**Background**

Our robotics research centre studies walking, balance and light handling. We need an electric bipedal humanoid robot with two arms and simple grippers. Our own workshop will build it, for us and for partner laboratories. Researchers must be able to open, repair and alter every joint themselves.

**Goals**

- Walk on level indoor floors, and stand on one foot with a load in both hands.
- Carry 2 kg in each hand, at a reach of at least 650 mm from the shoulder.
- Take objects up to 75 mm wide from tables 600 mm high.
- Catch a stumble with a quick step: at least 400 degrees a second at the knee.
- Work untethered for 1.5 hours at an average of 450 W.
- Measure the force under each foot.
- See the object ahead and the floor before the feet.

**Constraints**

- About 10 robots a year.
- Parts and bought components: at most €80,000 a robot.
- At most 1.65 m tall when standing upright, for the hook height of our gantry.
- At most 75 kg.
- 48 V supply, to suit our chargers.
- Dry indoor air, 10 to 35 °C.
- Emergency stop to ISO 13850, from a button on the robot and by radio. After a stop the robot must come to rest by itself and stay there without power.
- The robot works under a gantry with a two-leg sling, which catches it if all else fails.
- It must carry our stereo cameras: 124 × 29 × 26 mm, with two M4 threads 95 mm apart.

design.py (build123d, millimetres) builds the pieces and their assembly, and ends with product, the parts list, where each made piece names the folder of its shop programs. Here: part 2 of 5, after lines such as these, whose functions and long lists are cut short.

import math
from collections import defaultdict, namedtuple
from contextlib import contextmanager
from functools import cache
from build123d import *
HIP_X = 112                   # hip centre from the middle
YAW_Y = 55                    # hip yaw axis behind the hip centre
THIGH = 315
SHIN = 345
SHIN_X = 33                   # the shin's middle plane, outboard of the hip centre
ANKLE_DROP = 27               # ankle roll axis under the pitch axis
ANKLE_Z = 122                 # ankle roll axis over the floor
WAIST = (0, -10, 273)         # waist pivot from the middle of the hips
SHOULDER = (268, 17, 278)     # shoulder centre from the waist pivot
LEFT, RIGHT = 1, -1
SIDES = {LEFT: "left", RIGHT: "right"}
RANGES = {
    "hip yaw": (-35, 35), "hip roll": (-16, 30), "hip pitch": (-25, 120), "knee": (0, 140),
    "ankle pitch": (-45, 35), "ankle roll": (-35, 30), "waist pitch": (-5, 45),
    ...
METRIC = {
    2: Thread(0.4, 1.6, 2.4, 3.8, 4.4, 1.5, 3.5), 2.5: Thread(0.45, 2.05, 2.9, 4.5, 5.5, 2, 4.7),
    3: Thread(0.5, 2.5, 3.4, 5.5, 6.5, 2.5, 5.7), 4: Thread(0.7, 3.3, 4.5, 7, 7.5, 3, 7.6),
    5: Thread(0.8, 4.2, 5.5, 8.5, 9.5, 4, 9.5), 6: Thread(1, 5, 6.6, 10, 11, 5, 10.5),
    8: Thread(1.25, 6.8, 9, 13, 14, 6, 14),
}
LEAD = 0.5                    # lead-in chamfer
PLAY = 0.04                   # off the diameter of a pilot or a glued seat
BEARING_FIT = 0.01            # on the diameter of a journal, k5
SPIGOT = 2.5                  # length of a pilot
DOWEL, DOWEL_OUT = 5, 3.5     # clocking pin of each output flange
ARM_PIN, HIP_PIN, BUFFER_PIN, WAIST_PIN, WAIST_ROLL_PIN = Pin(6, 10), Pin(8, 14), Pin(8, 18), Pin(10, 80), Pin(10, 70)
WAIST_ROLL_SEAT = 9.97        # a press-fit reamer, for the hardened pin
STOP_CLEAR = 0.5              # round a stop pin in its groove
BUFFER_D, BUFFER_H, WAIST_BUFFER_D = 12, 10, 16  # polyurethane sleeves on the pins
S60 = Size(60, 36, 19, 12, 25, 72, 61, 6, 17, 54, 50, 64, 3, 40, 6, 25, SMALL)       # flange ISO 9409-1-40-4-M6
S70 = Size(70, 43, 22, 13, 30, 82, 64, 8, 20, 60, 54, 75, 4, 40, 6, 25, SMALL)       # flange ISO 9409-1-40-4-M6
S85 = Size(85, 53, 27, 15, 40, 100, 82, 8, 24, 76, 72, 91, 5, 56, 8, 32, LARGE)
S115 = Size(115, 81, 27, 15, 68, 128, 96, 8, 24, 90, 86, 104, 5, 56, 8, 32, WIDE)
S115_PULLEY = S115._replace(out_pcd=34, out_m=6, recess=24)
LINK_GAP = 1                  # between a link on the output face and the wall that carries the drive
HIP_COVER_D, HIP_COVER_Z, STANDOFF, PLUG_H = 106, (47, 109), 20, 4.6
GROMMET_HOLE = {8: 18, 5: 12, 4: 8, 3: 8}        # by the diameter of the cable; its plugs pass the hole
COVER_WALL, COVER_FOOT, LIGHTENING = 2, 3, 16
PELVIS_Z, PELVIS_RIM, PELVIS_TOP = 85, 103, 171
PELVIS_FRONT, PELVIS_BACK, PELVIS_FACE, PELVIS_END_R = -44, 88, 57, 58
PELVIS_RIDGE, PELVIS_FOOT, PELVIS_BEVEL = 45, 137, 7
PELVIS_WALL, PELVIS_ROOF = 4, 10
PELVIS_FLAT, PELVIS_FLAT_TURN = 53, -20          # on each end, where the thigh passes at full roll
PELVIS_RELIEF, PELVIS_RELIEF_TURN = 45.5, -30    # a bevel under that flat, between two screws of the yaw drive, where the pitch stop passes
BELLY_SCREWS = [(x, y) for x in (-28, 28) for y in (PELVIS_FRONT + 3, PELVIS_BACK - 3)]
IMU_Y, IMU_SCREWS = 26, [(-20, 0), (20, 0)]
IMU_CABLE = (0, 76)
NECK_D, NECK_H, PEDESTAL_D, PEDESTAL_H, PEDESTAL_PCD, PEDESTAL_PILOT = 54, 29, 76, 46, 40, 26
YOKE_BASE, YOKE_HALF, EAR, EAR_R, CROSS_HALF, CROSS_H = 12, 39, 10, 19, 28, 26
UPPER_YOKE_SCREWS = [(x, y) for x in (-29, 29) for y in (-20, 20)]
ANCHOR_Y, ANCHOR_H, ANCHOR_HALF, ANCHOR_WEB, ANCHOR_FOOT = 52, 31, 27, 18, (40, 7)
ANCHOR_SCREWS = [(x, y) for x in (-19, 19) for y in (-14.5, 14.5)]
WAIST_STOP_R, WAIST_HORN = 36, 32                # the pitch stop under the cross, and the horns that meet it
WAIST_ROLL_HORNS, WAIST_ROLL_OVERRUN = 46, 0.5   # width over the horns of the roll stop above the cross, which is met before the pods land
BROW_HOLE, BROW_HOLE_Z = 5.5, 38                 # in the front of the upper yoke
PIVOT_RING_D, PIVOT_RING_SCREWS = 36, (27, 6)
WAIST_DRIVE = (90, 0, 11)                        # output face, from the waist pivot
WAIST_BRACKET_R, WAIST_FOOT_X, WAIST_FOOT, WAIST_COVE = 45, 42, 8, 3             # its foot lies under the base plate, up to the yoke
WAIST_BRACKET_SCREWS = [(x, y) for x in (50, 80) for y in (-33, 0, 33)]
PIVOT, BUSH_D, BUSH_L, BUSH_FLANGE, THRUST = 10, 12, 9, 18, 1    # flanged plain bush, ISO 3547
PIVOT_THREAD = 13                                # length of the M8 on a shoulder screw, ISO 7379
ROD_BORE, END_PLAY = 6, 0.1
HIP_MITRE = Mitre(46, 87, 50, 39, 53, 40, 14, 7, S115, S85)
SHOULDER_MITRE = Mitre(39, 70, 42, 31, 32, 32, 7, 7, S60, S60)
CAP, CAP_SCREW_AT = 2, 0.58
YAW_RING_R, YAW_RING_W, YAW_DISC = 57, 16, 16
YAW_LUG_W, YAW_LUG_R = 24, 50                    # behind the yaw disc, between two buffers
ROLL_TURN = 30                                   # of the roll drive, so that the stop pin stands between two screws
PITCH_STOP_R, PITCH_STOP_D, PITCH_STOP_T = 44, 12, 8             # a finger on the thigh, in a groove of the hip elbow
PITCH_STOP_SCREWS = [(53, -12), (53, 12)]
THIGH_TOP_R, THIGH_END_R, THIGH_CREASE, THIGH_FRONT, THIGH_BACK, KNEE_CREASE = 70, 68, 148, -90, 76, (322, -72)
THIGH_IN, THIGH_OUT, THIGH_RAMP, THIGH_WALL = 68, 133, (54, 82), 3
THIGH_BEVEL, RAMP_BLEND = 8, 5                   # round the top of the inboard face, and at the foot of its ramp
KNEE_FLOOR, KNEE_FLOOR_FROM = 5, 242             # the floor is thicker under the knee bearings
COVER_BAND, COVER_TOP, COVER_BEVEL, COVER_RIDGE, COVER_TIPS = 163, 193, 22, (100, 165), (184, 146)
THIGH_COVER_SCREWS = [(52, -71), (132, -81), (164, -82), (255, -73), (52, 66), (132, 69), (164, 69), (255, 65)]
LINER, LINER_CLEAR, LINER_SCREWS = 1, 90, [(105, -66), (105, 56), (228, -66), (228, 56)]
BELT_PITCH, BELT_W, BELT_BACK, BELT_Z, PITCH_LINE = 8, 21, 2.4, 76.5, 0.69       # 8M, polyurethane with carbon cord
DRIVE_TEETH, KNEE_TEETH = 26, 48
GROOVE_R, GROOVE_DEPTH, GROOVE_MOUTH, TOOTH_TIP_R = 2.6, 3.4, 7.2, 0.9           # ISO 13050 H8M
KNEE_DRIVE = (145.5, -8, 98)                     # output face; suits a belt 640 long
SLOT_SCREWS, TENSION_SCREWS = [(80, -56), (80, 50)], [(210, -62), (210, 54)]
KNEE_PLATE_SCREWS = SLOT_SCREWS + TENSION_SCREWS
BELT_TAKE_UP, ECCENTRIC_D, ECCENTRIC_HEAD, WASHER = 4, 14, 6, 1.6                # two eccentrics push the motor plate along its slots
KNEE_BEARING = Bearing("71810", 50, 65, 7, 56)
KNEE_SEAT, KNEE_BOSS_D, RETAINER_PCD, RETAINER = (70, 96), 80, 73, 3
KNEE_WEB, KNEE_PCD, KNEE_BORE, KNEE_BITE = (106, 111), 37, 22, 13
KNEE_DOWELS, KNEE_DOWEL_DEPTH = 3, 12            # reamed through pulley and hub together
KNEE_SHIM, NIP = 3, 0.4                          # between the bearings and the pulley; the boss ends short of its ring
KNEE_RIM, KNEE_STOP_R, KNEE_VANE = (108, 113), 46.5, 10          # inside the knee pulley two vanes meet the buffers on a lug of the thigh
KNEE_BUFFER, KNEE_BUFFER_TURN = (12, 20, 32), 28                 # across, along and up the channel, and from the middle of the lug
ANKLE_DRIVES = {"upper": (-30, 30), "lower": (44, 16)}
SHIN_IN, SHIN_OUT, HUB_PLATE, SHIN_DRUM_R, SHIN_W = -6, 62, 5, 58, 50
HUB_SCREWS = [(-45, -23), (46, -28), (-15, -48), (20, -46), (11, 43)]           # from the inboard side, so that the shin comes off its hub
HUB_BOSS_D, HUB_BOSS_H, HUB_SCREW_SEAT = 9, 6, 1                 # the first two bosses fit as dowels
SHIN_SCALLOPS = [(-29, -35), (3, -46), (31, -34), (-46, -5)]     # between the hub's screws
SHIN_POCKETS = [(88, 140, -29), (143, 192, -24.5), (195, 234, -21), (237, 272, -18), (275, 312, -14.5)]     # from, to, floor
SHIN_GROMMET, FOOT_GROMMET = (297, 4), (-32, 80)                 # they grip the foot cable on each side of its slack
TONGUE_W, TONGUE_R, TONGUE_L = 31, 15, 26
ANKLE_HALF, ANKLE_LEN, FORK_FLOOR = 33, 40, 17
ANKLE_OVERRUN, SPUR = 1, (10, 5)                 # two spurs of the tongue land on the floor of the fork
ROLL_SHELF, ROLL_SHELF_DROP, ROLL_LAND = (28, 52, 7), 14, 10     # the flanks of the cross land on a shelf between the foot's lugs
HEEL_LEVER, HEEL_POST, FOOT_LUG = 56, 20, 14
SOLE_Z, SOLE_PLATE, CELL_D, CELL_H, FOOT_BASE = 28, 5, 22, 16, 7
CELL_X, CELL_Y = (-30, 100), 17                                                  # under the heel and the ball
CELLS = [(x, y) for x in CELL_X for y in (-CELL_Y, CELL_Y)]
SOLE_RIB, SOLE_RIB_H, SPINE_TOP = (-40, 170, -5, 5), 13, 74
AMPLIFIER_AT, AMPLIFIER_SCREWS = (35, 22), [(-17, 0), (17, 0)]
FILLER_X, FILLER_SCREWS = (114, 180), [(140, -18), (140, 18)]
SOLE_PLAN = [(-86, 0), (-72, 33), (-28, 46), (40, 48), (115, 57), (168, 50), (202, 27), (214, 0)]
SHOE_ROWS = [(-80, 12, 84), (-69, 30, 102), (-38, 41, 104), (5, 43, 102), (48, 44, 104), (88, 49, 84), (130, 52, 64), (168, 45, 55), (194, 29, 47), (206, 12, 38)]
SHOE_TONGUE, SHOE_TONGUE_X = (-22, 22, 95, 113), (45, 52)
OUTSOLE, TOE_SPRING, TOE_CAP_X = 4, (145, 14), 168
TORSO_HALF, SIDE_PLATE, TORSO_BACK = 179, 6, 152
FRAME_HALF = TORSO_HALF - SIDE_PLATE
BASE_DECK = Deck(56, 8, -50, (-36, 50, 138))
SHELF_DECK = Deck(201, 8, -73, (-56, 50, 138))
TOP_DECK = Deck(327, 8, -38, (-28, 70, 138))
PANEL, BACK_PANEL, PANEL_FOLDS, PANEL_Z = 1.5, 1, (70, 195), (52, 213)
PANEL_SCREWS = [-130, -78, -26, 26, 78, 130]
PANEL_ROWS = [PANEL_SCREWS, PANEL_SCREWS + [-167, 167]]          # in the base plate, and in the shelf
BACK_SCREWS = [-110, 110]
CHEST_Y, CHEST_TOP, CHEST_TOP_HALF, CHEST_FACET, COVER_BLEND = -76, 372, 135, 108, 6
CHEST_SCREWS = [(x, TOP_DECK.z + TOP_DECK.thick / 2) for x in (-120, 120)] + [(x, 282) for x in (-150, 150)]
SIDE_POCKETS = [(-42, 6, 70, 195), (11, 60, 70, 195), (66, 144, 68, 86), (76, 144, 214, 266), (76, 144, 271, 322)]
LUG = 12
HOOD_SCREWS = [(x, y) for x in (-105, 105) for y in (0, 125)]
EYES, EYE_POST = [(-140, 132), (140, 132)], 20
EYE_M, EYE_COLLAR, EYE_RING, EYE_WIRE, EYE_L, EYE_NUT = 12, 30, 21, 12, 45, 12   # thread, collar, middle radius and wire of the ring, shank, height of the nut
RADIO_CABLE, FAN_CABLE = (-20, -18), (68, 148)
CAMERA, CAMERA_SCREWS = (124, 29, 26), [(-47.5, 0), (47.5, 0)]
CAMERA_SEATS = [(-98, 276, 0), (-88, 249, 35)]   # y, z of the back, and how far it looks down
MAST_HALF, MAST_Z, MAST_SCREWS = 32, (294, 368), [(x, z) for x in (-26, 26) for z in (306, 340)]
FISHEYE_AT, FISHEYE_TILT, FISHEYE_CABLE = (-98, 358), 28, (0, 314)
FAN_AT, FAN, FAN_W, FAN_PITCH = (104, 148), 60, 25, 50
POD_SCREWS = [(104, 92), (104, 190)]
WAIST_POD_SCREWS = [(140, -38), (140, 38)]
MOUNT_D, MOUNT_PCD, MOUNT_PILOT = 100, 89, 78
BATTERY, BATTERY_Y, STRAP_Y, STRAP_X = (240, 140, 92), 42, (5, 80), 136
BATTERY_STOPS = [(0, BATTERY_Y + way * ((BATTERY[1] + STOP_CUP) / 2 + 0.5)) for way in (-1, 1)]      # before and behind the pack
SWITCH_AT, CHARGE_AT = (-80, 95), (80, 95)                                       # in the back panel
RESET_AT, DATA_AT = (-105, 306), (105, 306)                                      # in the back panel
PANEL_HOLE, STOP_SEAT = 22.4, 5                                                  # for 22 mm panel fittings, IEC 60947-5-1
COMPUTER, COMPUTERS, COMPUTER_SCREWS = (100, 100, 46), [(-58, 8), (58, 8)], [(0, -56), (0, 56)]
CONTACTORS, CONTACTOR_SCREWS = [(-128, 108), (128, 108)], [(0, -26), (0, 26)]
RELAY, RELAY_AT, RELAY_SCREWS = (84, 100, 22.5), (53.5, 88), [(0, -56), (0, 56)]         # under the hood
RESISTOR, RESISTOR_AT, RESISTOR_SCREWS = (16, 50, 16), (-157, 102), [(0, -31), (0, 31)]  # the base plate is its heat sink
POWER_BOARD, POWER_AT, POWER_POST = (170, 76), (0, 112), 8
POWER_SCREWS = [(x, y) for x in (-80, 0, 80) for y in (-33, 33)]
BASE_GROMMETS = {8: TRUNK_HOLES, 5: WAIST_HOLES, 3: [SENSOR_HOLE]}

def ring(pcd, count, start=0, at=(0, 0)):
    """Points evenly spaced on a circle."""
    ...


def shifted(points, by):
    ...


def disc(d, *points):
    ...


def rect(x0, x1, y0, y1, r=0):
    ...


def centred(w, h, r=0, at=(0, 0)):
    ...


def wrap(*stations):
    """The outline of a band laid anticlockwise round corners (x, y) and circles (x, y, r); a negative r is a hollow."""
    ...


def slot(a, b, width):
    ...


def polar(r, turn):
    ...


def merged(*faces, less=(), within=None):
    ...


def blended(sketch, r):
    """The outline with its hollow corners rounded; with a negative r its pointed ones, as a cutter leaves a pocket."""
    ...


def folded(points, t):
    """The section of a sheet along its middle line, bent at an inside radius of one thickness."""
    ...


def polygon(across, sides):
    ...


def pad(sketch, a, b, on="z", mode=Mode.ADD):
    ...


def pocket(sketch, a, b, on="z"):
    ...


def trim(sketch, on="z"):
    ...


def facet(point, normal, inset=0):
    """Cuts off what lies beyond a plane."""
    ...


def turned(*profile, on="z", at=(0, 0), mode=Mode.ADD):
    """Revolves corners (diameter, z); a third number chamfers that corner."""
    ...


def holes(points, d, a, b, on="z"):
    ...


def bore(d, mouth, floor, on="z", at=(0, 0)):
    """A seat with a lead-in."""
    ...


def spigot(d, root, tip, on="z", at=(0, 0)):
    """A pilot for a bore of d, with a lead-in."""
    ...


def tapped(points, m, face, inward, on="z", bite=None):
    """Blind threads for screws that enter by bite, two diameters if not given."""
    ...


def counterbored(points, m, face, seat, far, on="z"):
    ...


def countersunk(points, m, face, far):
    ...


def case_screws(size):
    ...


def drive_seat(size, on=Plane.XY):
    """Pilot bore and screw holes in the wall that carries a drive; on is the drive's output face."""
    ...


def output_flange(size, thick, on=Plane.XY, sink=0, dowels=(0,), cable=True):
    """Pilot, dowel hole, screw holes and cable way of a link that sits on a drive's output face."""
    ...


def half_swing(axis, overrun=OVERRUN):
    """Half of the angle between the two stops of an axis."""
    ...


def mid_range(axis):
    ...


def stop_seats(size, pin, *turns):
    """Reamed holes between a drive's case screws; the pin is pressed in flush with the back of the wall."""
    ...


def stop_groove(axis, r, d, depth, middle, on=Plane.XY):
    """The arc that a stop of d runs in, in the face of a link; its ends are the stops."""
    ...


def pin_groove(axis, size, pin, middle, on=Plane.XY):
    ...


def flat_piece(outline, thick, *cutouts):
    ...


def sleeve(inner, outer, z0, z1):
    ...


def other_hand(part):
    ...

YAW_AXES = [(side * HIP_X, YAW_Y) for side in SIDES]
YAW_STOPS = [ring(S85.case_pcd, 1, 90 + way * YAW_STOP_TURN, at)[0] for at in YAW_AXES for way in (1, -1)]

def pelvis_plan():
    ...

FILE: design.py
def make_pelvis():
    front, back, ceiling = PELVIS_FRONT + PELVIS_WALL, PELVIS_BACK - PELVIS_WALL, PELVIS_TOP - PELVIS_ROOF
    with BuildPart() as pelvis:
        pad(pelvis_plan(), PELVIS_Z, PELVIS_TOP)
        trim(wrap((-200, 0), (200, 0), (200, PELVIS_RIM), (PELVIS_FOOT, PELVIS_RIM), (PELVIS_RIDGE, PELVIS_TOP),
                  (-PELVIS_RIDGE, PELVIS_TOP), (-PELVIS_FOOT, PELVIS_RIM), (-200, PELVIS_RIM)), "y")
        (out, rear), = ring(2 * PELVIS_FLAT, 1, PELVIS_FLAT_TURN)
        relief_x, relief_y = polar(PELVIS_RELIEF, PELVIS_RELIEF_TURN)
        for side in SIDES:
            facet((side * (HIP_X + out), YAW_Y + rear, 0), (side * out, rear, 0))
            facet((side * (HIP_X + relief_x), YAW_Y + relief_y, PELVIS_Z), (side * relief_x, relief_y, -PELVIS_RELIEF))
        facet((0, PELVIS_FRONT, PELVIS_TOP - 1.5 * PELVIS_BEVEL), (0, -1.5, 1))
        holes(YAW_AXES, HIP_COVER_D + 2, PELVIS_RIM, PELVIS_TOP)
        holes(YAW_AXES, S85.outer + 1, PELVIS_Z + S85.wall, PELVIS_RIM)
        for x, y in YAW_AXES:
            drive_seat(S85, Plane((x, y, PELVIS_Z - LINK_GAP), x_dir=(0, -1, 0), z_dir=(0, 0, 1)))
        pocket(blended(merged(rect(-51, 51, front, back), less=[disc(8, *BELLY_SCREWS)]), -11), PELVIS_Z, ceiling)
        pocket(wrap((-58, -26, 11), (58, -26, 11), (79, -12, 11), (-79, -12, 11)), PELVIS_Z, 128)
        pocket(wrap((-50, -26, 11), (50, -26, 11), (70, -12, 11), (44, 20, 11), (-44, 20, 11), (-70, -12, 11)), PELVIS_Z, 136)
        pocket(rect(-61, 61, -36, 16, 11), PELVIS_Z, 152)
        bore(PEDESTAL_PILOT, PELVIS_TOP, ceiling, at=WAIST[:2])
        holes(ring(PEDESTAL_PCD, 4, 45, WAIST[:2]) + shifted(ANCHOR_SCREWS, (0, ANCHOR_Y)), 6, ceiling, PELVIS_TOP)
        holes(shifted(IMU_SCREWS, (0, IMU_Y)), 3, ceiling, PELVIS_TOP)
        holes([IMU_CABLE], GROMMET_HOLE[3], ceiling, PELVIS_TOP)
        holes(YAW_STOPS, BUFFER_PIN.d, PELVIS_Z, PELVIS_Z + S85.wall)
        tapped(BELLY_SCREWS, 3, PELVIS_Z, 1)
    return pelvis.part


def make_belly_cover():
    with BuildPart() as cover:
        pad(rect(-56, 56, PELVIS_FRONT - 0.5, PELVIS_BACK + 0.5, 8), -9, 0)
        chamfer(cover.edges().group_by(Axis.Z)[0], 4)
        pocket(rect(-48, 48, PELVIS_FRONT + 9, PELVIS_BACK - 9, 6), COVER_WALL - 9, 0)
        holes(BELLY_SCREWS, METRIC[3].clear, -9, 0)
        holes(BELLY_SCREWS, 8, -9, -COVER_FOOT)
    return cover.part


def make_inertial_sensor():
    with BuildPart() as sensor:
        pad(centred(48, 24, 3), 0, 3)
        pad(centred(30, 24, 3), 3, 12)
        holes(IMU_SCREWS, METRIC[3].clear, 0, 3)
    return sensor.part


def make_pedestal():
    pilot = PEDESTAL_PILOT - PLAY
    with BuildPart() as pedestal:
        turned((20, -SPIGOT), (pilot, -SPIGOT, LEAD), (pilot, 0), (NECK_D, 0), (NECK_D, NECK_H), (PEDESTAL_D, PEDESTAL_H - 4), (PEDESTAL_D, PEDESTAL_H),
               (pilot, PEDESTAL_H), (pilot, PEDESTAL_H + SPIGOT, LEAD), (20, PEDESTAL_H + SPIGOT))
        holes(ring(PEDESTAL_PCD, 4, 45), METRIC[6].clear, 0, PEDESTAL_H)
        holes(ring(PEDESTAL_PCD - 1, 4), 10, 0, PEDESTAL_H)
    return pedestal.part


YOKE_FOOT = PELVIS_TOP + PEDESTAL_H - WAIST[2]
EAR_IN = CROSS_HALF + THRUST + END_PLAY
WAIST_STOP = polar(WAIST_STOP_R, mid_range("waist pitch") - 90)


def make_lower_yoke():
    floor = YOKE_FOOT + YOKE_BASE
    with BuildPart() as yoke:
        pad(wrap((-38, YOKE_FOOT), (38, YOKE_FOOT), (0, 0, EAR_R + 3)), -EAR_IN - EAR, EAR_IN + EAR, "x")
        pocket(centred(2 * EAR_IN, 100), floor, 50)
        for side in SIDES:
            bore(BUSH_D, side * (EAR_IN + EAR), side * EAR_IN, "x")
        holes([WAIST_STOP], WAIST_PIN.d, -EAR_IN - EAR, EAR_IN + EAR, "x")
        bore(PEDESTAL_PILOT, YOKE_FOOT, floor)
        counterbored(ring(PEDESTAL_PCD, 4, 45), 6, floor, floor - 7, YOKE_FOOT)
    return yoke.part


def make_upper_yoke():
    brow = 26
    with BuildPart() as yoke:
        pad(blended(merged(rect(-YOKE_HALF, YOKE_HALF, brow, BASE_DECK.z), slot((0, 0), (0, 30), 2 * EAR_R)), 6.5), -EAR_IN - EAR, EAR_IN + EAR, "y")
        pocket(centred(100, 2 * EAR_IN), -50, BASE_DECK.z - YOKE_BASE)
        for side in SIDES:
            bore(BUSH_D, side * (EAR_IN + EAR), side * EAR_IN, "y")
        spigot(PEDESTAL_PILOT, BASE_DECK.z, BASE_DECK.z + SPIGOT)
        holes(UPPER_YOKE_SCREWS, 6, BASE_DECK.z - YOKE_BASE, BASE_DECK.z)
        holes([(0, 0)], PEDESTAL_PILOT - 6, 0, BASE_DECK.z + SPIGOT)
        holes([(0, WAIST_STOP_R)], WAIST_ROLL_SEAT, -WAIST_ROLL_PIN.length / 2 - STOP_CLEAR, EAR_IN + EAR, "y")      # the roll stop's pin goes in from behind
        holes([(0, BROW_HOLE_Z)], BROW_HOLE, -EAR_IN - EAR, -EAR_IN, "y")
        holes(ring(*PIVOT_RING_SCREWS), 3, -EAR_IN - EAR, -EAR_IN, "y")
    return yoke.part


def make_pivot_ring():
    """Shields the gap under the head of the front trunnion."""
    return flat_piece(disc(PIVOT_RING_D), CAP, disc(17), disc(METRIC[3].clear, *ring(*PIVOT_RING_SCREWS)))


TRUNNION = 16


def make_waist_cross():
    seat = EAR_IN + EAR + 0.4 - TRUNNION
    with BuildPart() as cross:
        pad(blended(merged(centred(2 * CROSS_HALF, CROSS_H), centred(CROSS_H, 2 * CROSS_HALF)), 9), -CROSS_H / 2, CROSS_H / 2)
        pad(centred(CROSS_H, 2 * CROSS_HALF), -WAIST_HORN, 0)
        pocket(slot(*(polar(WAIST_STOP_R, way * half_swing("waist pitch") - 90) for way in (-1, 1)), WAIST_BUFFER_D), -CROSS_HALF, CROSS_HALF, "x")
        pad(centred(WAIST_ROLL_HORNS, CROSS_H), 0, WAIST_STOP_R)
        pocket(slot(*(polar(WAIST_STOP_R, way * half_swing("waist roll", WAIST_ROLL_OVERRUN) + 90) for way in (-1, 1)), WAIST_BUFFER_D), -CROSS_HALF, CROSS_HALF, "y")
        for axis in "xy":
            for side in SIDES:
                bore(PIVOT, side * CROSS_HALF, side * seat, axis)
                tapped([(0, 0)], 8, side * seat, -side, axis, bite=PIVOT_THREAD)
    return cross.part


def make_rod_anchor():
    width, foot = ANCHOR_FOOT
    with BuildPart() as anchor:
        pad(wrap((-ANCHOR_WEB / 2, 0), (ANCHOR_WEB / 2, 0), (0, ANCHOR_H, ANCHOR_WEB / 2)), -ANCHOR_HALF, ANCHOR_HALF, "x")
        pad(merged(centred(2 * ANCHOR_HALF, width, 4), less=[disc(16, (IMU_CABLE[0], IMU_CABLE[1] - ANCHOR_Y))]), 0, foot)
        holes([(0, ANCHOR_H)], 8, -ANCHOR_HALF, ANCHOR_HALF, "x")
        holes(ANCHOR_SCREWS, METRIC[6].clear, 0, foot)
    return anchor.part


WAIST_HANG = BASE_DECK.z - WAIST_DRIVE[2]


def make_waist_bracket():
    """An angle: x points up to the base plate, and its foot reaches inboard over the crank."""
    under, half = WAIST_HANG - WAIST_FOOT, WAIST_BRACKET_R
    toe, cove = WAIST_FOOT_X - WAIST_DRIVE[0], (under - WAIST_COVE, LINK_GAP - WAIST_COVE)
    with BuildPart() as bracket:
        pad(wrap((WAIST_HANG, -half), (WAIST_HANG, half), (0, 0, half)), LINK_GAP, LINK_GAP + S70.wall)
        pad(merged(rect(under, WAIST_HANG, toe, LINK_GAP), rect(cove[0], under, cove[1], LINK_GAP), less=[disc(2 * WAIST_COVE, cove)]), -half, half, "y")
        drive_seat(S70)
        holes(case_screws(S70), METRIC[S70.case_m].counterbore, cove[1], LINK_GAP)
        holes([(y, x - WAIST_DRIVE[0]) for x, y in WAIST_BRACKET_SCREWS], 5, under, WAIST_HANG, "x")
    return bracket.part


# ================================================================ hips and shoulders
YAW_FACE = Plane((PELVIS_Z - LINK_GAP, 0, YAW_Y - HIP_MITRE.short), x_dir=(0, 0, -1), z_dir=(1, 0, 0))
HIP_ROLL_STOP = 91 - mid_range("hip roll")       # a degree early outward, where the thigh nears the pelvis
HIP_PITCH_STOP = 90 + mid_range("hip pitch")
PITCH_TURN = HIP_PITCH_STOP % 60                 # of the pitch drive, so that the stop lies between two of its screws


def make_yaw_bracket():
    """Hangs on the yaw drive and carries the roll drive; x points up."""
    under = YAW_FACE.origin.X - YAW_DISC
    with BuildPart() as bracket:
        pad(wrap((under, -38), (under, 38), (0, 0, YAW_RING_R)), LINK_GAP, LINK_GAP + YAW_RING_W)
        pad(blended(merged(disc(S85.output + 2), rect(-YAW_LUG_R, 0, -YAW_LUG_W / 2, YAW_LUG_W / 2)), 5.5), -YAW_DISC, 0, YAW_FACE)
        bore(S85.outer + 1, LINK_GAP + YAW_RING_W, LINK_GAP + S85.wall)
        drive_seat(S85, Plane.XY.rotated((0, 0, ROLL_TURN)))
        stop_seats(S85, HIP_PIN, HIP_ROLL_STOP, -HIP_ROLL_STOP)
        output_flange(S85, YAW_DISC, YAW_FACE, sink=8.5)
        pocket(slot((under - 4, 0), (under + 6, 0), 13), YAW_FACE.origin.Z, 60)          # cable way
    return bracket.part


def mitre_faces(m):
    """The long flange, the short flange and the cap's face."""
    return (Plane((m.long, 0, 0), x_dir=(0, 1, -1), z_dir=(1, 0, 0)), Plane((0, 0, m.short), x_dir=(1, 1, 0), z_dir=(0, 0, 1)),
            Plane((0, 0, 0), x_dir=(1, 0, -1), z_dir=(-1, 0, -1)))


def cap_screws(m):
    return [(x * CAP_SCREW_AT * m.r * math.sqrt(2), y * CAP_SCREW_AT * m.r) for x in (-1, 1) for y in (-1, 1)]


def mitre(m):
    """A right-angled elbow, open at its outer corner so that a driver reaches the screws of both flanges."""
    long_face, short_face, cap_face = mitre_faces(m)
    ribs = [slot((y, x / math.sqrt(2) + 2), (2 * y, x * math.sqrt(2)), 9) for x, y in cap_screws(m)]      # for the cap's screws
    reach = m.saddle - 3 - m.slot / 2
    with BuildPart() as elbow:
        pad(wrap((m.saddle, m.short), (-m.saddle, m.short), (0, 0, m.r)), -m.r - 1, m.reach, "x")
        trim(slot((0, 0), (m.long, 0), 2 * m.r + 0.4))
        pad(disc(2 * m.r), m.reach, m.long, "x")
        facet(cap_face.origin, cap_face.z_dir)
        pocket(blended(merged(disc(2 * (m.short - m.floor) - 1), less=ribs), -10.5), -m.r - 1, m.long - m.long_floor, "x")
        pocket(merged(slot((-reach, 0), (reach, 0), m.slot), slot((0, -reach), (0, reach), m.slot)), -m.r, m.short - m.floor)
        output_flange(m.long_size, m.long_floor, long_face, dowels=(0, -90))
        output_flange(m.short_size, m.floor, short_face, dowels=(0, -90))
        tapped(cap_screws(m), 3, 0, -1, cap_face, bite=4)
    return elbow.part


def mitre_cap(m):
    with BuildPart() as cap:
        with BuildSketch():
            Ellipse(m.r * math.sqrt(2) - 1.5, m.r - 1)
        extrude(amount=CAP)
        holes(cap_screws(m), METRIC[3].clear, 0, CAP)
    return cap.part


def make_hip_elbow():
    long_face, short_face, _ = mitre_faces(HIP_MITRE)
    with BuildPart() as elbow:
        add(mitre(HIP_MITRE))
        stop_groove("hip pitch", PITCH_STOP_R, PITCH_STOP_D, PITCH_STOP_T - LINK_GAP, 135, long_face)
        pin_groove("hip roll", S85, HIP_PIN, -45, short_face)
    return elbow.part


def make_pitch_stop():
    """Lies on the thigh's hip face, about the pitch axis; its finger passes over the output flange."""
    root = PITCH_STOP_SCREWS[0][0]
    with BuildPart() as stop:
        pad(blended(merged(slot(*PITCH_STOP_SCREWS, PITCH_STOP_D), slot((PITCH_STOP_R, 0), (root, 0), PITCH_STOP_D)), 2.5), -PITCH_STOP_T, 0)
        pocket(disc(S115.pilot), -LINK_GAP - STOP_CLEAR, 0)
        holes(PITCH_STOP_SCREWS, METRIC[6].clear, -PITCH_STOP_T, 0)
    return stop.part


def make_hip_cap():
    return mitre_cap(HIP_MITRE)


def make_shoulder_elbow():
    long_face, short_face, _ = mitre_faces(SHOULDER_MITRE)
    with BuildPart() as elbow:
        add(mitre(SHOULDER_MITRE))
        pin_groove("shoulder pitch", S60, ARM_PIN, 45, long_face)
        pin_groove("shoulder roll", S60, ARM_PIN, 135, short_face)
    return elbow.part


def make_shoulder_cap():
    return mitre_cap(SHOULDER_MITRE)


# ================================================================ thigh
KNEE_AT = (THIGH, 0)
KNEE_FACE = KNEE_SEAT[1] + KNEE_SHIM             # where the pulley seats on the hub
KNEE_SPACER = KNEE_SEAT[1] - KNEE_SEAT[0] - 2 * KNEE_BEARING.width
KNEE_BUFFERS = {way: mid_range("knee") + way * KNEE_BUFFER_TURN for way in (1, -1)}
RETAINER_SCREWS = ring(RETAINER_PCD, 6, mid_range("knee"))


def thigh_outline(inset=0):
    return wrap((0, 0, THIGH_TOP_R - inset), (THIGH_CREASE, THIGH_FRONT + inset), (KNEE_CREASE[0], KNEE_CREASE[1] + inset),
                (*KNEE_AT, THIGH_END_R - inset), (THIGH_CREASE, THIGH_BACK - inset))


def bevel_outline(r):
    """Follows the top of the thigh, and runs out through its flanks."""
    return wrap((0, 0, r), (120, 0, r + 50))


def knee_lug():
    """Stands against the bearing boss."""
    sector = wrap((0, 0), *(polar(KNEE_RIM[1], KNEE_BUFFERS[way]) for way in (-1, 1)))
    return Pos(*KNEE_AT) * merged(disc(KNEE_RIM[0] - 2), within=sector)


def buffer_room(way):
    """Squares an end of the lug; the cutter runs a little into the boss, so that the buffer lies flat."""
    face = -way * KNEE_BUFFER[1] / 2
    return Pos(*KNEE_AT) * Rot(0, 0, KNEE_BUFFERS[way]) * rect(KNEE_BOSS_D / 2 - 3.5, KNEE_RIM[1] / 2 + 5, face, face + way * 24, 6.5)


def make_knee_buffer():
    return flat_piece(centred(*KNEE_BUFFER[:2], 1.5), KNEE_BUFFER[2])


@cache
def make_left_thigh():
    hip_wall, ledge, floor = HIP_MITRE.long + LINK_GAP, KNEE_DRIVE[2] + LINK_GAP, THIGH_IN + THIGH_WALL
    run_in = RAMP_BLEND * math.tan(math.atan2(hip_wall - THIGH_IN, THIGH_RAMP[1] - THIGH_RAMP[0]) / 2)
    hip_face = Plane.XY.offset(HIP_MITRE.long).rotated((0, 0, PITCH_TURN))
    bosses = [slot((x, y), (x, 1.3 * y), 9) for x, y in THIGH_COVER_SCREWS]
    pillars = [slot((x, y), (x, 2 * y), 16) for x, y in KNEE_PLATE_SCREWS]
    room = merged(thigh_outline(THIGH_WALL), less=bosses)
    hip_room = blended(merged(room, less=pillars), -8.5)
    belt_room, thin_floor = (blended(merged(room, less=pillars, within=rect(THIGH_RAMP[1] + 3, end, -200, 200)), -8.5) for end in (500, KNEE_FLOOR_FROM))
    with BuildPart() as bevel:
        pad(rect(-100, 40, -100, 100), hip_wall - 1, hip_wall + THIGH_BEVEL + 1)
        loft([Plane.XY.offset(hip_wall + rise) * bevel_outline(THIGH_TOP_R - THIGH_BEVEL + rise).face() for rise in (-2, THIGH_BEVEL + 2)], ruled=True, mode=Mode.SUBTRACT)
    with BuildPart() as thigh:
        pad(thigh_outline(), THIGH_IN, THIGH_OUT)
        pocket(wrap((-100, 0), (THIGH_RAMP[1], 0), (THIGH_RAMP[1], THIGH_IN), (THIGH_RAMP[0] - run_in, hip_wall - RAMP_BLEND, RAMP_BLEND), (-100, hip_wall)), -100, 100, "y")
        pocket(blended(room, -8.5), ledge, THIGH_OUT)
        pocket(hip_room, hip_wall + S115.wall, ledge)
        pocket(belt_room, THIGH_IN + KNEE_FLOOR, ledge)
        pocket(thin_floor, floor, ledge)
        pocket(rect(67, 110, -46, 40, 8.5), hip_wall - 4, ledge)
        add(bevel.part, mode=Mode.SUBTRACT)
        pad(disc(KNEE_BOSS_D, KNEE_AT), floor, KNEE_SEAT[1] - NIP)
        pad(knee_lug(), floor, KNEE_WEB[0] - 1)
        for way in KNEE_BUFFERS:
            pocket(buffer_room(way), THIGH_IN + KNEE_FLOOR, KNEE_WEB[0])
        pocket(disc(KNEE_BOSS_D + 2, KNEE_AT), KNEE_SEAT[1] - NIP, KNEE_WEB[0])
        bore(KNEE_BEARING.outer, KNEE_SEAT[1] - NIP, KNEE_SEAT[0], at=KNEE_AT)
        holes([KNEE_AT], KNEE_BEARING.outer - 5, THIGH_IN, KNEE_SEAT[0])
        drive_seat(S115, hip_face)
        holes(case_screws(S115), METRIC[S115.case_m].counterbore, -RAMP_BLEND, LINK_GAP, hip_face)
        holes(PITCH_STOP_SCREWS, 6, hip_wall, hip_wall + S115.wall, Plane.XY.rotated((0, 0, HIP_PITCH_STOP)))
        tapped(shifted(RETAINER_SCREWS, KNEE_AT), 3, KNEE_SEAT[1] - NIP, -1)
        tapped(KNEE_PLATE_SCREWS, 6, ledge, -1)
        tapped(THIGH_COVER_SCREWS, 3, THIGH_OUT, -1)
        holes(LINER_SCREWS, 3, THIGH_IN, floor)
    return thigh.part


def make_right_thigh():
    return other_hand(make_left_thigh())


def make_thigh_liner():
    """The dark plate on the inboard face; it keeps clear of the knee hub."""
    outline = merged(thigh_outline(1), less=[disc(2 * LINER_CLEAR, KNEE_AT)], within=rect(THIGH_RAMP[1], THIGH, -100, 100))
    return flat_piece(blended(outline, -3), LINER, disc(METRIC[3].clear, *LINER_SCREWS))


@cache
def thigh_cover_form(inset):
    with BuildPart() as form:
        loft([Plane.XY.offset(z) * thigh_outline(step).face() for z, step in
              ((THIGH_OUT, inset), (COVER_BAND - inset / 3, inset), (COVER_TOP - inset, COVER_BEVEL + inset / 2))], ruled=True)
        for ridge, tip, end in zip(COVER_RIDGE, COVER_TIPS, (-THIGH_TOP_R, THIGH + THIGH_END_R)):
            facet((ridge, 0, COVER_TOP), ((COVER_TOP - tip) / (end - ridge), 0, 1), inset)
    return form.part


@cache
def thigh_cover(end):
    """end: -1 the half over the hip, 1 the half over the knee."""
    screws = [(x, y) for x, y in THIGH_COVER_SCREWS if (x - THIGH_CREASE) * end > 0]
    with BuildPart() as room:
        add(thigh_cover_form(COVER_WALL))
        holes(screws, 10, THIGH_OUT, COVER_TOP)
    with BuildPart() as cover:
        add(thigh_cover_form(0))
        add(room.part, mode=Mode.SUBTRACT)
        facet((THIGH_CREASE, 0, 0), (-end, 0, 0), 0.2)
        counterbored(screws, 3, COVER_TOP, THIGH_OUT + 20, THIGH_OUT)
    return cover.part


def make_left_upper_thigh_cover():
    return thigh_cover(-1)


def make_left_lower_thigh_cover():
    return thigh_cover(1)


def make_right_upper_thigh_cover():
    return other_hand(thigh_cover(-1))


def make_right_lower_thigh_cover():
    return other_hand(thigh_cover(1))


@cache
def make_left_motor_plate():
    """Carries the knee drive. It slides on two slots, and an eccentric turns in each of two cross slots."""
    guides, pushed = (shifted(points, (-KNEE_DRIVE[0], -KNEE_DRIVE[1])) for points in (SLOT_SCREWS, TENSION_SCREWS))
    throw = BELT_TAKE_UP / 2
    with BuildPart() as plate:
        pad(blended(merged(disc(S115.case_pcd + 14), *(slot((0, 0), ear, 19) for ear in guides), *(slot((0, 0), ear, 25) for ear in pushed)), 10), LINK_GAP, LINK_GAP + S115.wall)
        drive_seat(S115)
        for x, y in guides:
            pocket(slot((x - throw, y), (x + throw, y), METRIC[6].clear), 0, 20)
        for x, y in pushed:
            pocket(slot((x, y), (x, y - math.copysign(throw, y)), ECCENTRIC_D + 0.1), 0, 20)
    return plate.part


def make_right_motor_plate():
    return other_hand(make_left_motor_plate())


def pulley_d(teeth):
    return round(teeth * BELT_PITCH / math.pi - 2 * PITCH_LINE, 2)


def toothed(teeth):
    """The outline of a pulley: round grooves whose flanks open out over rounded tips."""
    tips, roots = pulley_d(teeth) / 2 - TOOTH_TIP_R, pulley_d(teeth) / 2 - GROOVE_DEPTH + GROOVE_R
    beside, stations = math.degrees(GROOVE_MOUTH / 2 / tips), []
    for turn in (k * 360 / teeth for k in range(teeth)):
        stations += [(*polar(tips, turn - beside), TOOTH_TIP_R), (*polar(roots, turn), -GROOVE_R), (*polar(tips, turn + beside), TOOTH_TIP_R)]
    return wrap(*stations)


def make_belt_eccentric():
    """Turned by its hexagon until the belt is tight, then clamped by its screw."""
    with BuildPart() as eccentric:
        spigot(ECCENTRIC_D, 0, 0.5 - S115.wall)
        pad(disc(22), 0, 2)
        pad(polygon(17, 6), 2, ECCENTRIC_HEAD)
        holes([(BELT_TAKE_UP / 2, 0)], 6.2, -S115.wall, ECCENTRIC_HEAD)
    return eccentric.part

DRIVE_PULLEY_W, DRIVE_PULLEY_WEB = KNEE_DRIVE[2] - BELT_Z + 3, 9


def make_drive_pulley():
    with BuildPart() as pulley:
        pad(toothed(DRIVE_TEETH), -DRIVE_PULLEY_W, 0)
        pad(disc(pulley_d(DRIVE_TEETH) + 7), -DRIVE_PULLEY_W, 2 - DRIVE_PULLEY_W)
        pocket(disc(S115_PULLEY.out_pcd + 14), -DRIVE_PULLEY_W, -DRIVE_PULLEY_WEB)
        output_flange(S115_PULLEY, DRIVE_PULLEY_WEB, cable=False)
    return pulley.part


def make_knee_pulley():
    rim, face = (BELT_Z - 1.5, BELT_Z + BELT_W + 1.5), KNEE_BUFFER[1] / 2
    vanes = [Rot(0, 0, way * (half_swing("knee") + KNEE_BUFFER_TURN)) * rect(KNEE_BOSS_D / 2, KNEE_RIM[1], way * face, way * (face + KNEE_VANE)) for way in KNEE_BUFFERS]
    with BuildPart() as pulley:
        pad(toothed(KNEE_TEETH), *rim)
        pad(disc(KNEE_RIM[1]), rim[1], KNEE_WEB[1])
        pocket(blended(merged(disc(KNEE_RIM[0]), less=vanes), -3.2), rim[0], KNEE_WEB[0])
        pad(disc(KNEE_BEARING.split - 1), KNEE_FACE, KNEE_WEB[0])
        spigot(KNEE_BORE, KNEE_FACE, KNEE_FACE - 4)
        holes([(0, 0)], KNEE_BORE - 4, rim[0], KNEE_WEB[1])
        holes([polar(41, turn) for turn in (-60, -30, 0, 30, 60, 150, 180, 210)], 16, *KNEE_WEB)
        holes(ring(KNEE_PCD, 6, 30), METRIC[6].clear, KNEE_WEB[1], KNEE_FACE)
        holes(ring(KNEE_PCD, KNEE_DOWELS), DOWEL, KNEE_WEB[1], KNEE_FACE)
    return pulley.part


def make_knee_belt():
    def loop(grow):
        return wrap((*KNEE_DRIVE[:2], pulley_d(DRIVE_TEETH) / 2 + grow), (*KNEE_AT, pulley_d(KNEE_TEETH) / 2 + grow))

    return flat_piece(loop(BELT_BACK), BELT_W, loop(0.05))


def make_bearing_spacer(stock=0):
    """stock: on each face, before grinding."""
    return sleeve(KNEE_BEARING.outer - 5, KNEE_BEARING.outer - 0.2, -stock, KNEE_SPACER + stock)


def make_inner_spacer(stock=0):
    """Ground in one pass with the outer spacer, so that the matched bearings keep the preload that they come with."""
    return sleeve(KNEE_BEARING.bore + 0.2, KNEE_BEARING.split - 1, -stock, KNEE_SPACER + stock)


def make_knee_shim(stock=0):
    """Ground to stand 0.01 over the end of its hub: that nips the inner rings, and the hub takes the rest of the screws' force."""
    return sleeve(KNEE_BEARING.bore + 0.2, KNEE_BEARING.split - 1, -stock, KNEE_SHIM + stock)


def make_bearing_retainer():
    return flat_piece(disc(KNEE_BOSS_D), RETAINER, disc(KNEE_BEARING.outer - 5), disc(METRIC[3].clear, *RETAINER_SCREWS))


# ================================================================ shin and ankle
def shin_head():
    upper, lower = ((*at, S60.outer / 2 + 3.5) for at in ANKLE_DRIVES.values())
    return blended(merged(wrap(upper, (0, 0, SHIN_DRUM_R), lower), less=[merged(wrap(upper[:2], lower[:2], (60, 100), (-15, 110)), less=[disc(2 * upper[2], upper[:2], lower[:2])])]), 20)


def ankle_stops(axis):
    low, high = RANGES[axis]
    return low - ANKLE_OVERRUN, high + ANKLE_OVERRUN


def swung(points, turn, at=(0, 0)):
    return shifted([tuple(Vector(p).rotate(Axis.Z, turn))[:2] for p in points], at)


def spurs():
    """The end of the tongue; each spur lies flat on the fork's floor at its end of the ankle's pitch."""
    (back, front), tip = ankle_stops("ankle pitch"), ANKLE_LEN / 2 - 0.5
    spur = [(FORK_FLOOR, tip - SPUR[0]), (FORK_FLOOR, tip), (FORK_FLOOR - SPUR[1], tip), (-SPUR[1], TONGUE_R)]
    return wrap(*swung([(x, -y) for x, y in reversed(spur)], -front), (0, 0, TONGUE_R), *swung(spur, -back))


@cache
def make_left_shin():
    inner, outer, neck = SHIN_X - SHIN_W / 2, SHIN_X + SHIN_W / 2, SHIN - TONGUE_L
    beam = wrap((20, -42), (SHIN, 0, TONGUE_R), (20, 26))
    with BuildPart() as shin:
        pad(blended(merged(shin_head(), beam, Pos(SHIN, 0) * spurs()), 12), inner, outer)
        pad(shin_head(), SHIN_IN, SHIN_OUT)
        for side in SIDES:
            pocket(rect(neck, SHIN + 50, -50, 50), SHIN_X + side * TONGUE_W / 2, SHIN_X + side * SHIN_W)
        pocket(merged(disc(S60.outer + 1, *ANKLE_DRIVES.values()), merged(disc(88), within=rect(-50, 50, -50, 36.5)), disc(17, *SHIN_SCALLOPS)), SHIN_IN + S60.wall, SHIN_OUT)
        for at in ANKLE_DRIVES.values():
            drive_seat(S60, Plane((*at, SHIN_IN - LINK_GAP)))
        for start, end, floor in SHIN_POCKETS:
            pocket(rect(start, end, inner + 3, outer - 3, 8.5), floor, 40, "y")
        for side in SIDES:
            bore(BUSH_D, SHIN_X + side * TONGUE_W / 2, SHIN_X, at=(SHIN, 0))
        counterbored(HUB_SCREWS, 5, SHIN_IN, HUB_SCREW_SEAT, SHIN_OUT)
        for k, at in enumerate(HUB_SCREWS):
            bore(HUB_BOSS_D + 0.5 * (k > 1), SHIN_OUT, SHIN_OUT - HUB_BOSS_H - 1, at=at)
        pocket(slot((70, 26), (90, 34), 7), SHIN_OUT - 5, SHIN_OUT)      # cable ways
        pocket(slot((130, SHIN_X), (280, SHIN_X), 7), 10, 40, "y")
        holes([SHIN_GROMMET], GROMMET_HOLE[3], inner, outer)
    return shin.part


def make_right_shin():
    return other_hand(make_left_shin())


@cache
def make_left_knee_hub():
    """Closes the shin, and is the knee's hollow axle."""
    face, end, journal = SHIN_OUT + HUB_PLATE, KNEE_FACE, KNEE_BEARING.bore + BEARING_FIT
    with BuildPart() as hub:
        pad(shin_head(), SHIN_OUT, face)
        turned((0, face), (KNEE_BEARING.split - 1, face), (KNEE_BEARING.split - 1, KNEE_SEAT[0]), (journal, KNEE_SEAT[0]), (journal, end, LEAD), (0, end))
        bore(KNEE_BORE, end, SHIN_OUT)
        tapped(ring(KNEE_PCD, 6, 30), 6, end, -1, bite=KNEE_BITE)
        holes(ring(KNEE_PCD, KNEE_DOWELS), DOWEL, end, end - KNEE_DOWEL_DEPTH)
        for at in HUB_SCREWS:
            spigot(HUB_BOSS_D, SHIN_OUT, SHIN_OUT - HUB_BOSS_H, at=at)
        holes(HUB_SCREWS, 5, SHIN_OUT - HUB_BOSS_H, face)
    return hub.part


def make_right_knee_hub():
    return other_hand(make_left_knee_hub())


def make_dowel(d, length):
    with BuildPart() as pin:
        turned((0, 0), (d, 0, 0.3), (d, length, 0.3), (0, length))
    return pin.part


FORK_IN = TONGUE_W / 2 + THRUST + END_PLAY
LUG_IN = ANKLE_LEN / 2 + THRUST + END_PLAY
PITCH_PIN, ROLL_PIN, PITCH_PIN_SEAT = 50, 60, ANKLE_HALF - 4


def make_ankle_cross():
    """x runs along the roll axis, y outboard along the pitch axis through the origin."""
    land = ROLL_SHELF[1] / 2 - ROLL_LAND
    inboard, outboard = (swung([(way * land, -ROLL_SHELF_DROP), (way * 2 * ANKLE_HALF, -ROLL_SHELF_DROP)], turn, (0, -ANKLE_DROP))
                         for way, turn in zip((-1, 1), ankle_stops("ankle roll")))
    with BuildPart() as cross:
        pad(merged(wrap(*reversed(inboard), (0, -ANKLE_DROP, 11), *outboard, (0, 60)), within=centred(2 * ANKLE_HALF, 100)), -ANKLE_LEN / 2, ANKLE_LEN / 2, "x")
        trim(wrap((-ANKLE_LEN / 2, -50), (ANKLE_LEN / 2, -50), (ANKLE_LEN / 2, -12), (0, 0, 15), (-ANKLE_LEN / 2, -12)), "y")
        pocket(centred(60, 2 * FORK_IN), -FORK_FLOOR, 30)
        holes([(0, 0)], 17, ANKLE_HALF, PITCH_PIN_SEAT, "y")
        bore(PIVOT, PITCH_PIN_SEAT, PITCH_PIN_SEAT - PITCH_PIN, "y")
        holes([(0, 0)], 8, 0, -ANKLE_HALF, "y")
        for side in SIDES:
            bore(BUSH_D, side * ANKLE_LEN / 2, 0, "x", (0, -ANKLE_DROP))
    return cross.part


# ================================================================ foot
FOOT_Z = SOLE_Z + SOLE_PLATE + CELL_H
HEEL = (-HEEL_LEVER, ANKLE_Z + ANKLE_DROP)


def make_foot_bracket():
    top, lug, crown, (rear, front) = FOOT_Z + FOOT_BASE, LUG_IN + FOOT_LUG, ANKLE_Z + 11, CELL_X
    arms, shelf, cove = [slot((x, -CELL_Y), (x, CELL_Y), CELL_D) for x in CELL_X], ANKLE_Z - ROLL_SHELF_DROP, 3.1
    with BuildPart() as foot:
        pad(wrap((rear - CELL_D / 2, top), (front + CELL_D / 2, top), (lug + 7, SPINE_TOP + 7, -7), (lug, crown), (LUG_IN, crown), (LUG_IN - cove, shelf + cove, -cove),
                 (cove - LUG_IN, shelf + cove, -cove), (-LUG_IN, crown), (*HEEL, 9), (-lug - 13, ANKLE_Z - 8, -10)), -HEEL_POST / 2, HEEL_POST / 2, "y")
        pocket(rect(-LUG_IN, LUG_IN, top + 14, shelf - ROLL_SHELF[2], 7), -HEEL_POST, HEEL_POST, "y")
        pad(centred(*ROLL_SHELF[:2]), shelf - ROLL_SHELF[2], shelf)
        pad(blended(merged(rect(rear, front, -HEEL_POST / 2, HEEL_POST / 2), *arms), 6.5), FOOT_Z, top)
        bore(PIVOT, lug, lug - ROLL_PIN, "x", (0, ANKLE_Z))
        holes([(0, ANKLE_Z)], 8, 0, -HEEL_LEVER, "x")
        holes([HEEL], 8, -HEEL_POST, HEEL_POST, "y")
        bore(GROMMET_HOLE[3], HEEL_POST / 2, -HEEL_POST / 2, "y", FOOT_GROMMET)
        holes(CELLS, METRIC[5].clear, FOOT_Z, top)
    return foot.part


def make_load_cell():
    with BuildPart() as cell:
        turned((5, 0), (CELL_D, 0), (CELL_D, CELL_H - 2), (12, CELL_H - 2), (12, CELL_H), (5, CELL_H))
    return cell.part


def make_foot_amplifier():
    return boxed((22, 22, 9), AMPLIFIER_SCREWS, 2)


def make_sole_plate():
    """Its rib runs between the load cells and carries the toes."""
    with BuildPart() as plate:
        pad(wrap((-30, 0, 30), (125, -12, 28), (158, 0, 27), (125, 12, 28)), 0, SOLE_PLATE)
        pad(rect(*SOLE_RIB, 4), SOLE_PLATE, SOLE_PLATE + SOLE_RIB_H)
        countersunk(CELLS, 5, 0, SOLE_PLATE)
        holes(FILLER_SCREWS + shifted(AMPLIFIER_SCREWS, AMPLIFIER_AT), 4, 0, SOLE_PLATE)
        pocket(slot((CELL_X[0] + 28, -CELL_Y), (CELL_X[1] - 28, -CELL_Y), 16), 0, SOLE_PLATE)
    return plate.part


@cache
def last(inset):
    """The form of the shoe above its sole."""
    with BuildPart() as form:
        for k, (x, half, top) in enumerate(SHOE_ROWS):
            end = (k == 0) - (k == len(SHOE_ROWS) - 1)
            w, base = half - inset, SOLE_Z - 4 - inset / 2
            h = top - inset - base
            with BuildSketch(Plane.YZ.offset(x + end * inset)):
                with BuildLine():
                    arch = Spline([(w * a, base + h * b) for a, b in ((1, 0), (0.96, 0.45), (0.68, 0.85), (0, 1), (-0.68, 0.85), (-0.96, 0.45), (-1, 0))])
                    Line(arch @ 1, arch @ 0)
                make_face()
        loft()
    return form.part


def make_shoe_filler():
    base = SOLE_Z + SOLE_PLATE
    with BuildPart() as room:
        add(last(4 + COVER_WALL))
        holes(FILLER_SCREWS, 14, 0, 120)
    with BuildPart() as filler:
        add(last(4))
        add(room.part, mode=Mode.SUBTRACT)
        trim(rect(*FILLER_X, base, 120), "y")
        counterbored(FILLER_SCREWS, 4, 120, base + 6, base)
    return filler.part


def make_shoe_upper():
    with BuildPart() as upper:
        add(last(0))
        add(last(3), mode=Mode.SUBTRACT)
        facet((0, 0, SOLE_Z), (0, 0, -1))
        pocket(wrap((-32, 0, 31), (16, 0, 33)), 70, 130)
        pad(rect(*SHOE_TONGUE, 7), *SHOE_TONGUE_X, "x")
    return upper.part


def make_shoe_toe_cap():
    with BuildPart() as cap:
        add(last(-1.3))
        add(last(-0.1), mode=Mode.SUBTRACT)
        trim(wrap((TOE_CAP_X - 30, SOLE_Z), (240, SOLE_Z), (240, 70), (TOE_CAP_X + 14, 70)), "y")
    return cap.part


def sole_plan(grow=0):
    half = [(x + grow * (x - 70) / 150, y * (1 + grow / 50)) for x, y in SOLE_PLAN]
    with BuildSketch() as plan:
        with BuildLine():
            Spline([(x, -y) for x, y in half] + half[-2:0:-1], periodic=True)
        make_face()
    return plan.sketch


def above_tread(lift):
    start, rise = TOE_SPRING
    return wrap((-100, lift), (start, 200, 200 - lift), (240, lift + 1.6 * rise), (500, 100), (500, 500), (-100, 500))


def make_shoe_midsole():
    with BuildPart() as sole:
        pad(sole_plan(), 0, SOLE_Z)
        trim(above_tread(OUTSOLE), "y")
    return sole.part


def make_shoe_outsole():
    """The tread, which turns up over the toe."""
    with BuildPart() as bumper:
        pad(merged(sole_plan(2), less=[sole_plan(0.1)], within=rect(182, 240, -60, 60)), 0, 40)
        trim(wrap((-36, 0), (36, 0), (12, 26, 10), (-12, 26, 10)), "x")
    with BuildPart() as tread:
        pad(sole_plan(1), 0, SOLE_Z)
        pocket(above_tread(OUTSOLE), -100, 100, "y")
        add(bumper.part)
        trim(above_tread(0), "y")
    return tread.part


# ================================================================ torso frame
def deck_top(deck):
    return deck.z + deck.thick


def deck_plate(deck, front_screws):
    """A plate between the side plates, tapped in its four edges."""
    middle = deck.thick / 2
    pad(rect(-FRAME_HALF, FRAME_HALF, deck.front, TORSO_BACK), 0, deck.thick)
    for side in SIDES:
        tapped([(y, middle) for y in deck.screws], 4, side * FRAME_HALF, -side, "x")
    tapped([(x, middle) for x in front_screws], 4, deck.front, 1, "y", bite=7)
    tapped([(x, middle) for x in BACK_SCREWS], 4, TORSO_BACK, -1, "y", bite=7)


def windows(deck, *spans):
    """Openings on both sides of the middle that lighten a plate and pass air and cables."""
    for x0, x1, y0, y1 in spans:
        for side in SIDES:
            pocket(rect(side * x0, side * x1, y0, y1, 7), 0, deck.thick)


def both(points):
    return [(side * x, y) for side in SIDES for x, y in points]


def make_base_plate():
    thick = BASE_DECK.thick
    with BuildPart() as plate:
        deck_plate(BASE_DECK, PANEL_SCREWS)
        windows(BASE_DECK, (5, 60, 48, 116), (68, 126, 48, 138), (106, 129, -30, 38))      # whole between the yoke and the waist brackets
        bore(PEDESTAL_PILOT, 0, thick)
        counterbored(UPPER_YOKE_SCREWS, 6, thick, thick - 3.5, 0)
        counterbored(both(WAIST_BRACKET_SCREWS), 5, thick, thick - 3, 0)
        holes(both([(STRAP_X, y) for y in STRAP_Y]), 4, 0, thick)
        holes(both(WAIST_POD_SCREWS), METRIC[3].clear, 0, thick)
        holes(BATTERY_STOPS, 5, 0, thick)
        holes(shifted(RESISTOR_SCREWS, RESISTOR_AT), 4, 0, thick)
        for d, points in BASE_GROMMETS.items():
            holes(points, GROMMET_HOLE[d], 0, thick)
    return plate.part


def make_shelf_plate():
    thick = SHELF_DECK.thick
    with BuildPart() as plate:
        deck_plate(SHELF_DECK, PANEL_ROWS[1])
        windows(SHELF_DECK, (6, 100, -40, 56), (6, 50, -59, 0), (66, 100, -59, 0), (108, 160, -60, 72), (7, 73, 72, 144), (87, 121, 78, 138), (135, 160, 80, 130))
        holes([p for at in COMPUTERS for p in shifted(COMPUTER_SCREWS, at)] + [p for at in CONTACTORS for p in shifted(CONTACTOR_SCREWS, at)], 4, 0, thick)
        holes(shifted(POWER_SCREWS, POWER_AT), 3, 0, thick)
    return plate.part


def make_top_plate():
    thick = TOP_DECK.thick
    with BuildPart() as plate:
        deck_plate(TOP_DECK, [x for x, _ in CHEST_SCREWS[:2]])
        windows(TOP_DECK, (4, 96, -28, 28), (4, 50, 36, 142), (57, 112, 36, 116), (119, 160, -20, 96))      # whole round the lifting eyes
        holes(EYES, EYE_M + 1, 0, thick)
        holes(HOOD_SCREWS + shifted(RELAY_SCREWS, RELAY_AT), 4, 0, thick)
    return plate.part


DECKS = (BASE_DECK, SHELF_DECK, TOP_DECK)
LUG_AT = (TOP_DECK.front + LUG / 2, CHEST_SCREWS[2][1] - 42)
SIDE_SCREWS = [(y, deck.z + deck.thick / 2) for deck in DECKS for y in deck.screws]
FAN_SCREWS = ring(FAN_PITCH * math.sqrt(2), 4, 45)


@cache
def make_left_side_plate():
    """Drawn in (y, z) of the torso, with its inner face on z = 0."""
    top, ledge = deck_top(TOP_DECK), PANEL_Z[1]
    with BuildPart() as plate:
        pad(wrap((BASE_DECK.front, BASE_DECK.z), (TORSO_BACK, BASE_DECK.z), (TORSO_BACK, top), (TOP_DECK.front, top), (TOP_DECK.front - 4, ledge + 4, -4),
                 (SHELF_DECK.front, ledge), (SHELF_DECK.front, PANEL_FOLDS[1] + 1), (BASE_DECK.front - 10, PANEL_FOLDS[0], -10)), 0, SIDE_PLATE)
        holes([SHOULDER[1:]], MOUNT_PILOT, 0, SIDE_PLATE)
        holes(ring(MOUNT_PCD, 6, 30, SHOULDER[1:]) + shifted(FAN_SCREWS, FAN_AT), 4, 0, SIDE_PLATE)
        holes([FAN_AT], FAN - 3, 0, SIDE_PLATE)
        holes(SIDE_SCREWS + [LUG_AT], METRIC[4].clear, 0, SIDE_PLATE)
        holes(POD_SCREWS, 3, 0, SIDE_PLATE)
        holes([FAN_CABLE], GROMMET_HOLE[4], 0, SIDE_PLATE)
        for span in SIDE_POCKETS:
            pocket(rect(*span, 7), 0, SIDE_PLATE - PANEL)
    return plate.part


def make_right_side_plate():
    return other_hand(make_left_side_plate())


def make_cover_lug():
    """An angle on the side plate that takes a screw of the chest cover; x inward from the plate, y up."""
    reach, rise = FRAME_HALF - CHEST_SCREWS[3][0], CHEST_SCREWS[3][1] - LUG_AT[1]
    with BuildPart() as lug:
        pad(wrap((0, -7), (14, -7), (reach, rise, 6), (0, 9)), -LUG / 2, LUG / 2)
        holes([(reach, rise)], 4, -LUG, LUG)
        tapped([(0, 0)], 4, 0, 1, "x", bite=6)
    return lug.part


SHOULDER_FACE = SHOULDER[0] - SHOULDER_MITRE.long
MOUNT_H = SHOULDER_FACE - TORSO_HALF
SHOULDER_PITCH_STOPS = {LEFT: mid_range("shoulder pitch"), RIGHT: 180 - mid_range("shoulder pitch")}


def make_shoulder_mount():
    wall, pilot = LINK_GAP + S60.wall, MOUNT_PILOT - PLAY
    with BuildPart() as mount:
        turned((0, LINK_GAP), (MOUNT_D - 20, LINK_GAP, 1), (MOUNT_D - 20, MOUNT_H - 8), (MOUNT_D, MOUNT_H - 8, 1), (MOUNT_D, MOUNT_H), (pilot, MOUNT_H),
               (pilot, MOUNT_H + 4, LEAD), (S60.outer + 1, MOUNT_H + 4, LEAD), (S60.outer + 1, wall), (0, wall))
        drive_seat(S60)
        stop_seats(S60, ARM_PIN, *SHOULDER_PITCH_STOPS.values())
        holes(ring(MOUNT_PCD, 6), METRIC[4].clear, 0, MOUNT_H)
    return mount.part


# ================================================================ torso covers
PANEL_LINE = [(BASE_DECK.front - PANEL / 2, PANEL_Z[0]), (BASE_DECK.front - PANEL / 2, PANEL_FOLDS[0]),
              (SHELF_DECK.front - PANEL / 2, PANEL_FOLDS[1]), (SHELF_DECK.front - PANEL / 2, PANEL_Z[1])]
PANEL_HOLES = [(x, deck.z + deck.thick / 2) for deck, row in zip(DECKS, PANEL_ROWS) for x in row]
BACK_HOLES = [(x, deck.z + deck.thick / 2) for deck in DECKS for x in BACK_SCREWS]


def make_chest_panel():
    with BuildPart() as panel:
        pad(folded(PANEL_LINE, PANEL), -TORSO_HALF, TORSO_HALF, "x")
        holes(PANEL_HOLES, METRIC[4].clear, -100, 0, "y")
    return panel.part


def make_panel_pad():
    return flat_piece(centred(26, 22, 3), 5)


def make_back_panel():
    vents = [slot((x, 235), (x, 305), 5) for x in range(-84, 85, 12)]
    outline = rect(-TORSO_HALF, TORSO_HALF, BASE_DECK.z, deck_top(TOP_DECK), 3)
    return flat_piece(outline, BACK_PANEL, disc(METRIC[4].clear, *BACK_HOLES), disc(PANEL_HOLE, SWITCH_AT, CHARGE_AT, RESET_AT, DATA_AT), *vents)


def torso_section(bottom, inset):
    eave = deck_top(TOP_DECK) - 0.4 * inset
    half = [(TORSO_HALF - inset, bottom), (TORSO_HALF - inset, eave), (CHEST_TOP_HALF - 0.4 * inset, CHEST_TOP - inset)]
    return wrap(*half, *((-x, z) for x, z in reversed(half)))


def chest_form(inset):
    """A faceted core, grown so that all of its edges are rounded."""
    corners = [Vector(TORSO_HALF - 4, CHEST_Y, PANEL_Z[1]), Vector(TORSO_HALF, CHEST_Y + 30, deck_top(TOP_DECK)), Vector(CHEST_FACET, CHEST_Y, CHEST_TOP)]
    normal = (corners[1] - corners[0]).cross(corners[2] - corners[0])
    with BuildPart() as form:
        pad(torso_section(PANEL_Z[1] - 30, COVER_BLEND), CHEST_Y + COVER_BLEND, 0, "y")
        for side in SIDES:
            facet((side * corners[0].X, corners[0].Y, corners[0].Z), (side * normal.X, normal.Y, normal.Z), COVER_BLEND)
        offset(amount=COVER_BLEND - inset)
        trim(rect(-100, TOP_DECK.front + inset, PANEL_Z[1] + 0.4 - inset, 400), "x")
    return form.part


def camera_plane(y, z, dip):
    return Plane((0, y, z), x_dir=(1, 0, 0), z_dir=(0, -math.cos(math.radians(dip)), -math.sin(math.radians(dip))))


CAMERA_GRIP = 5


def make_chest_cover():
    with BuildPart() as room:
        add(chest_form(COVER_WALL))
        holes(CHEST_SCREWS, 17, CHEST_Y, 0, "y")
    with BuildPart() as cover:
        add(chest_form(0))
        for seat in CAMERA_SEATS:
            pad(centred(112, 22, 4), -24, 0, camera_plane(*seat))
        pad(wrap((CHEST_Y + 1, PANEL_Z[1] + 1), (CHEST_Y + 1, PANEL_Z[1] + 12), (CHEST_Y - 9, PANEL_Z[1] + 4), (CHEST_Y - 9, PANEL_Z[1] + 1)), -58, 58, "x")
        add(room.part, mode=Mode.SUBTRACT)
        for seat in CAMERA_SEATS:
            counterbored(CAMERA_SCREWS, 4, -40, -CAMERA_GRIP, 0, camera_plane(*seat))
            pocket(centred(76, 15, 3), -40, 0, camera_plane(*seat))
        holes(CHEST_SCREWS, 12, CHEST_Y, TOP_DECK.front - COVER_FOOT, "y")
        holes(CHEST_SCREWS + MAST_SCREWS, METRIC[4].clear, CHEST_Y, 0, "y")
        holes([FISHEYE_CABLE], 14, CHEST_Y, CHEST_Y + 5, "y")
        pocket(rect(TOP_DECK.front - 5, 0, 0, PANEL_Z[1] + 5), -200, 200, "x")
    return cover.part
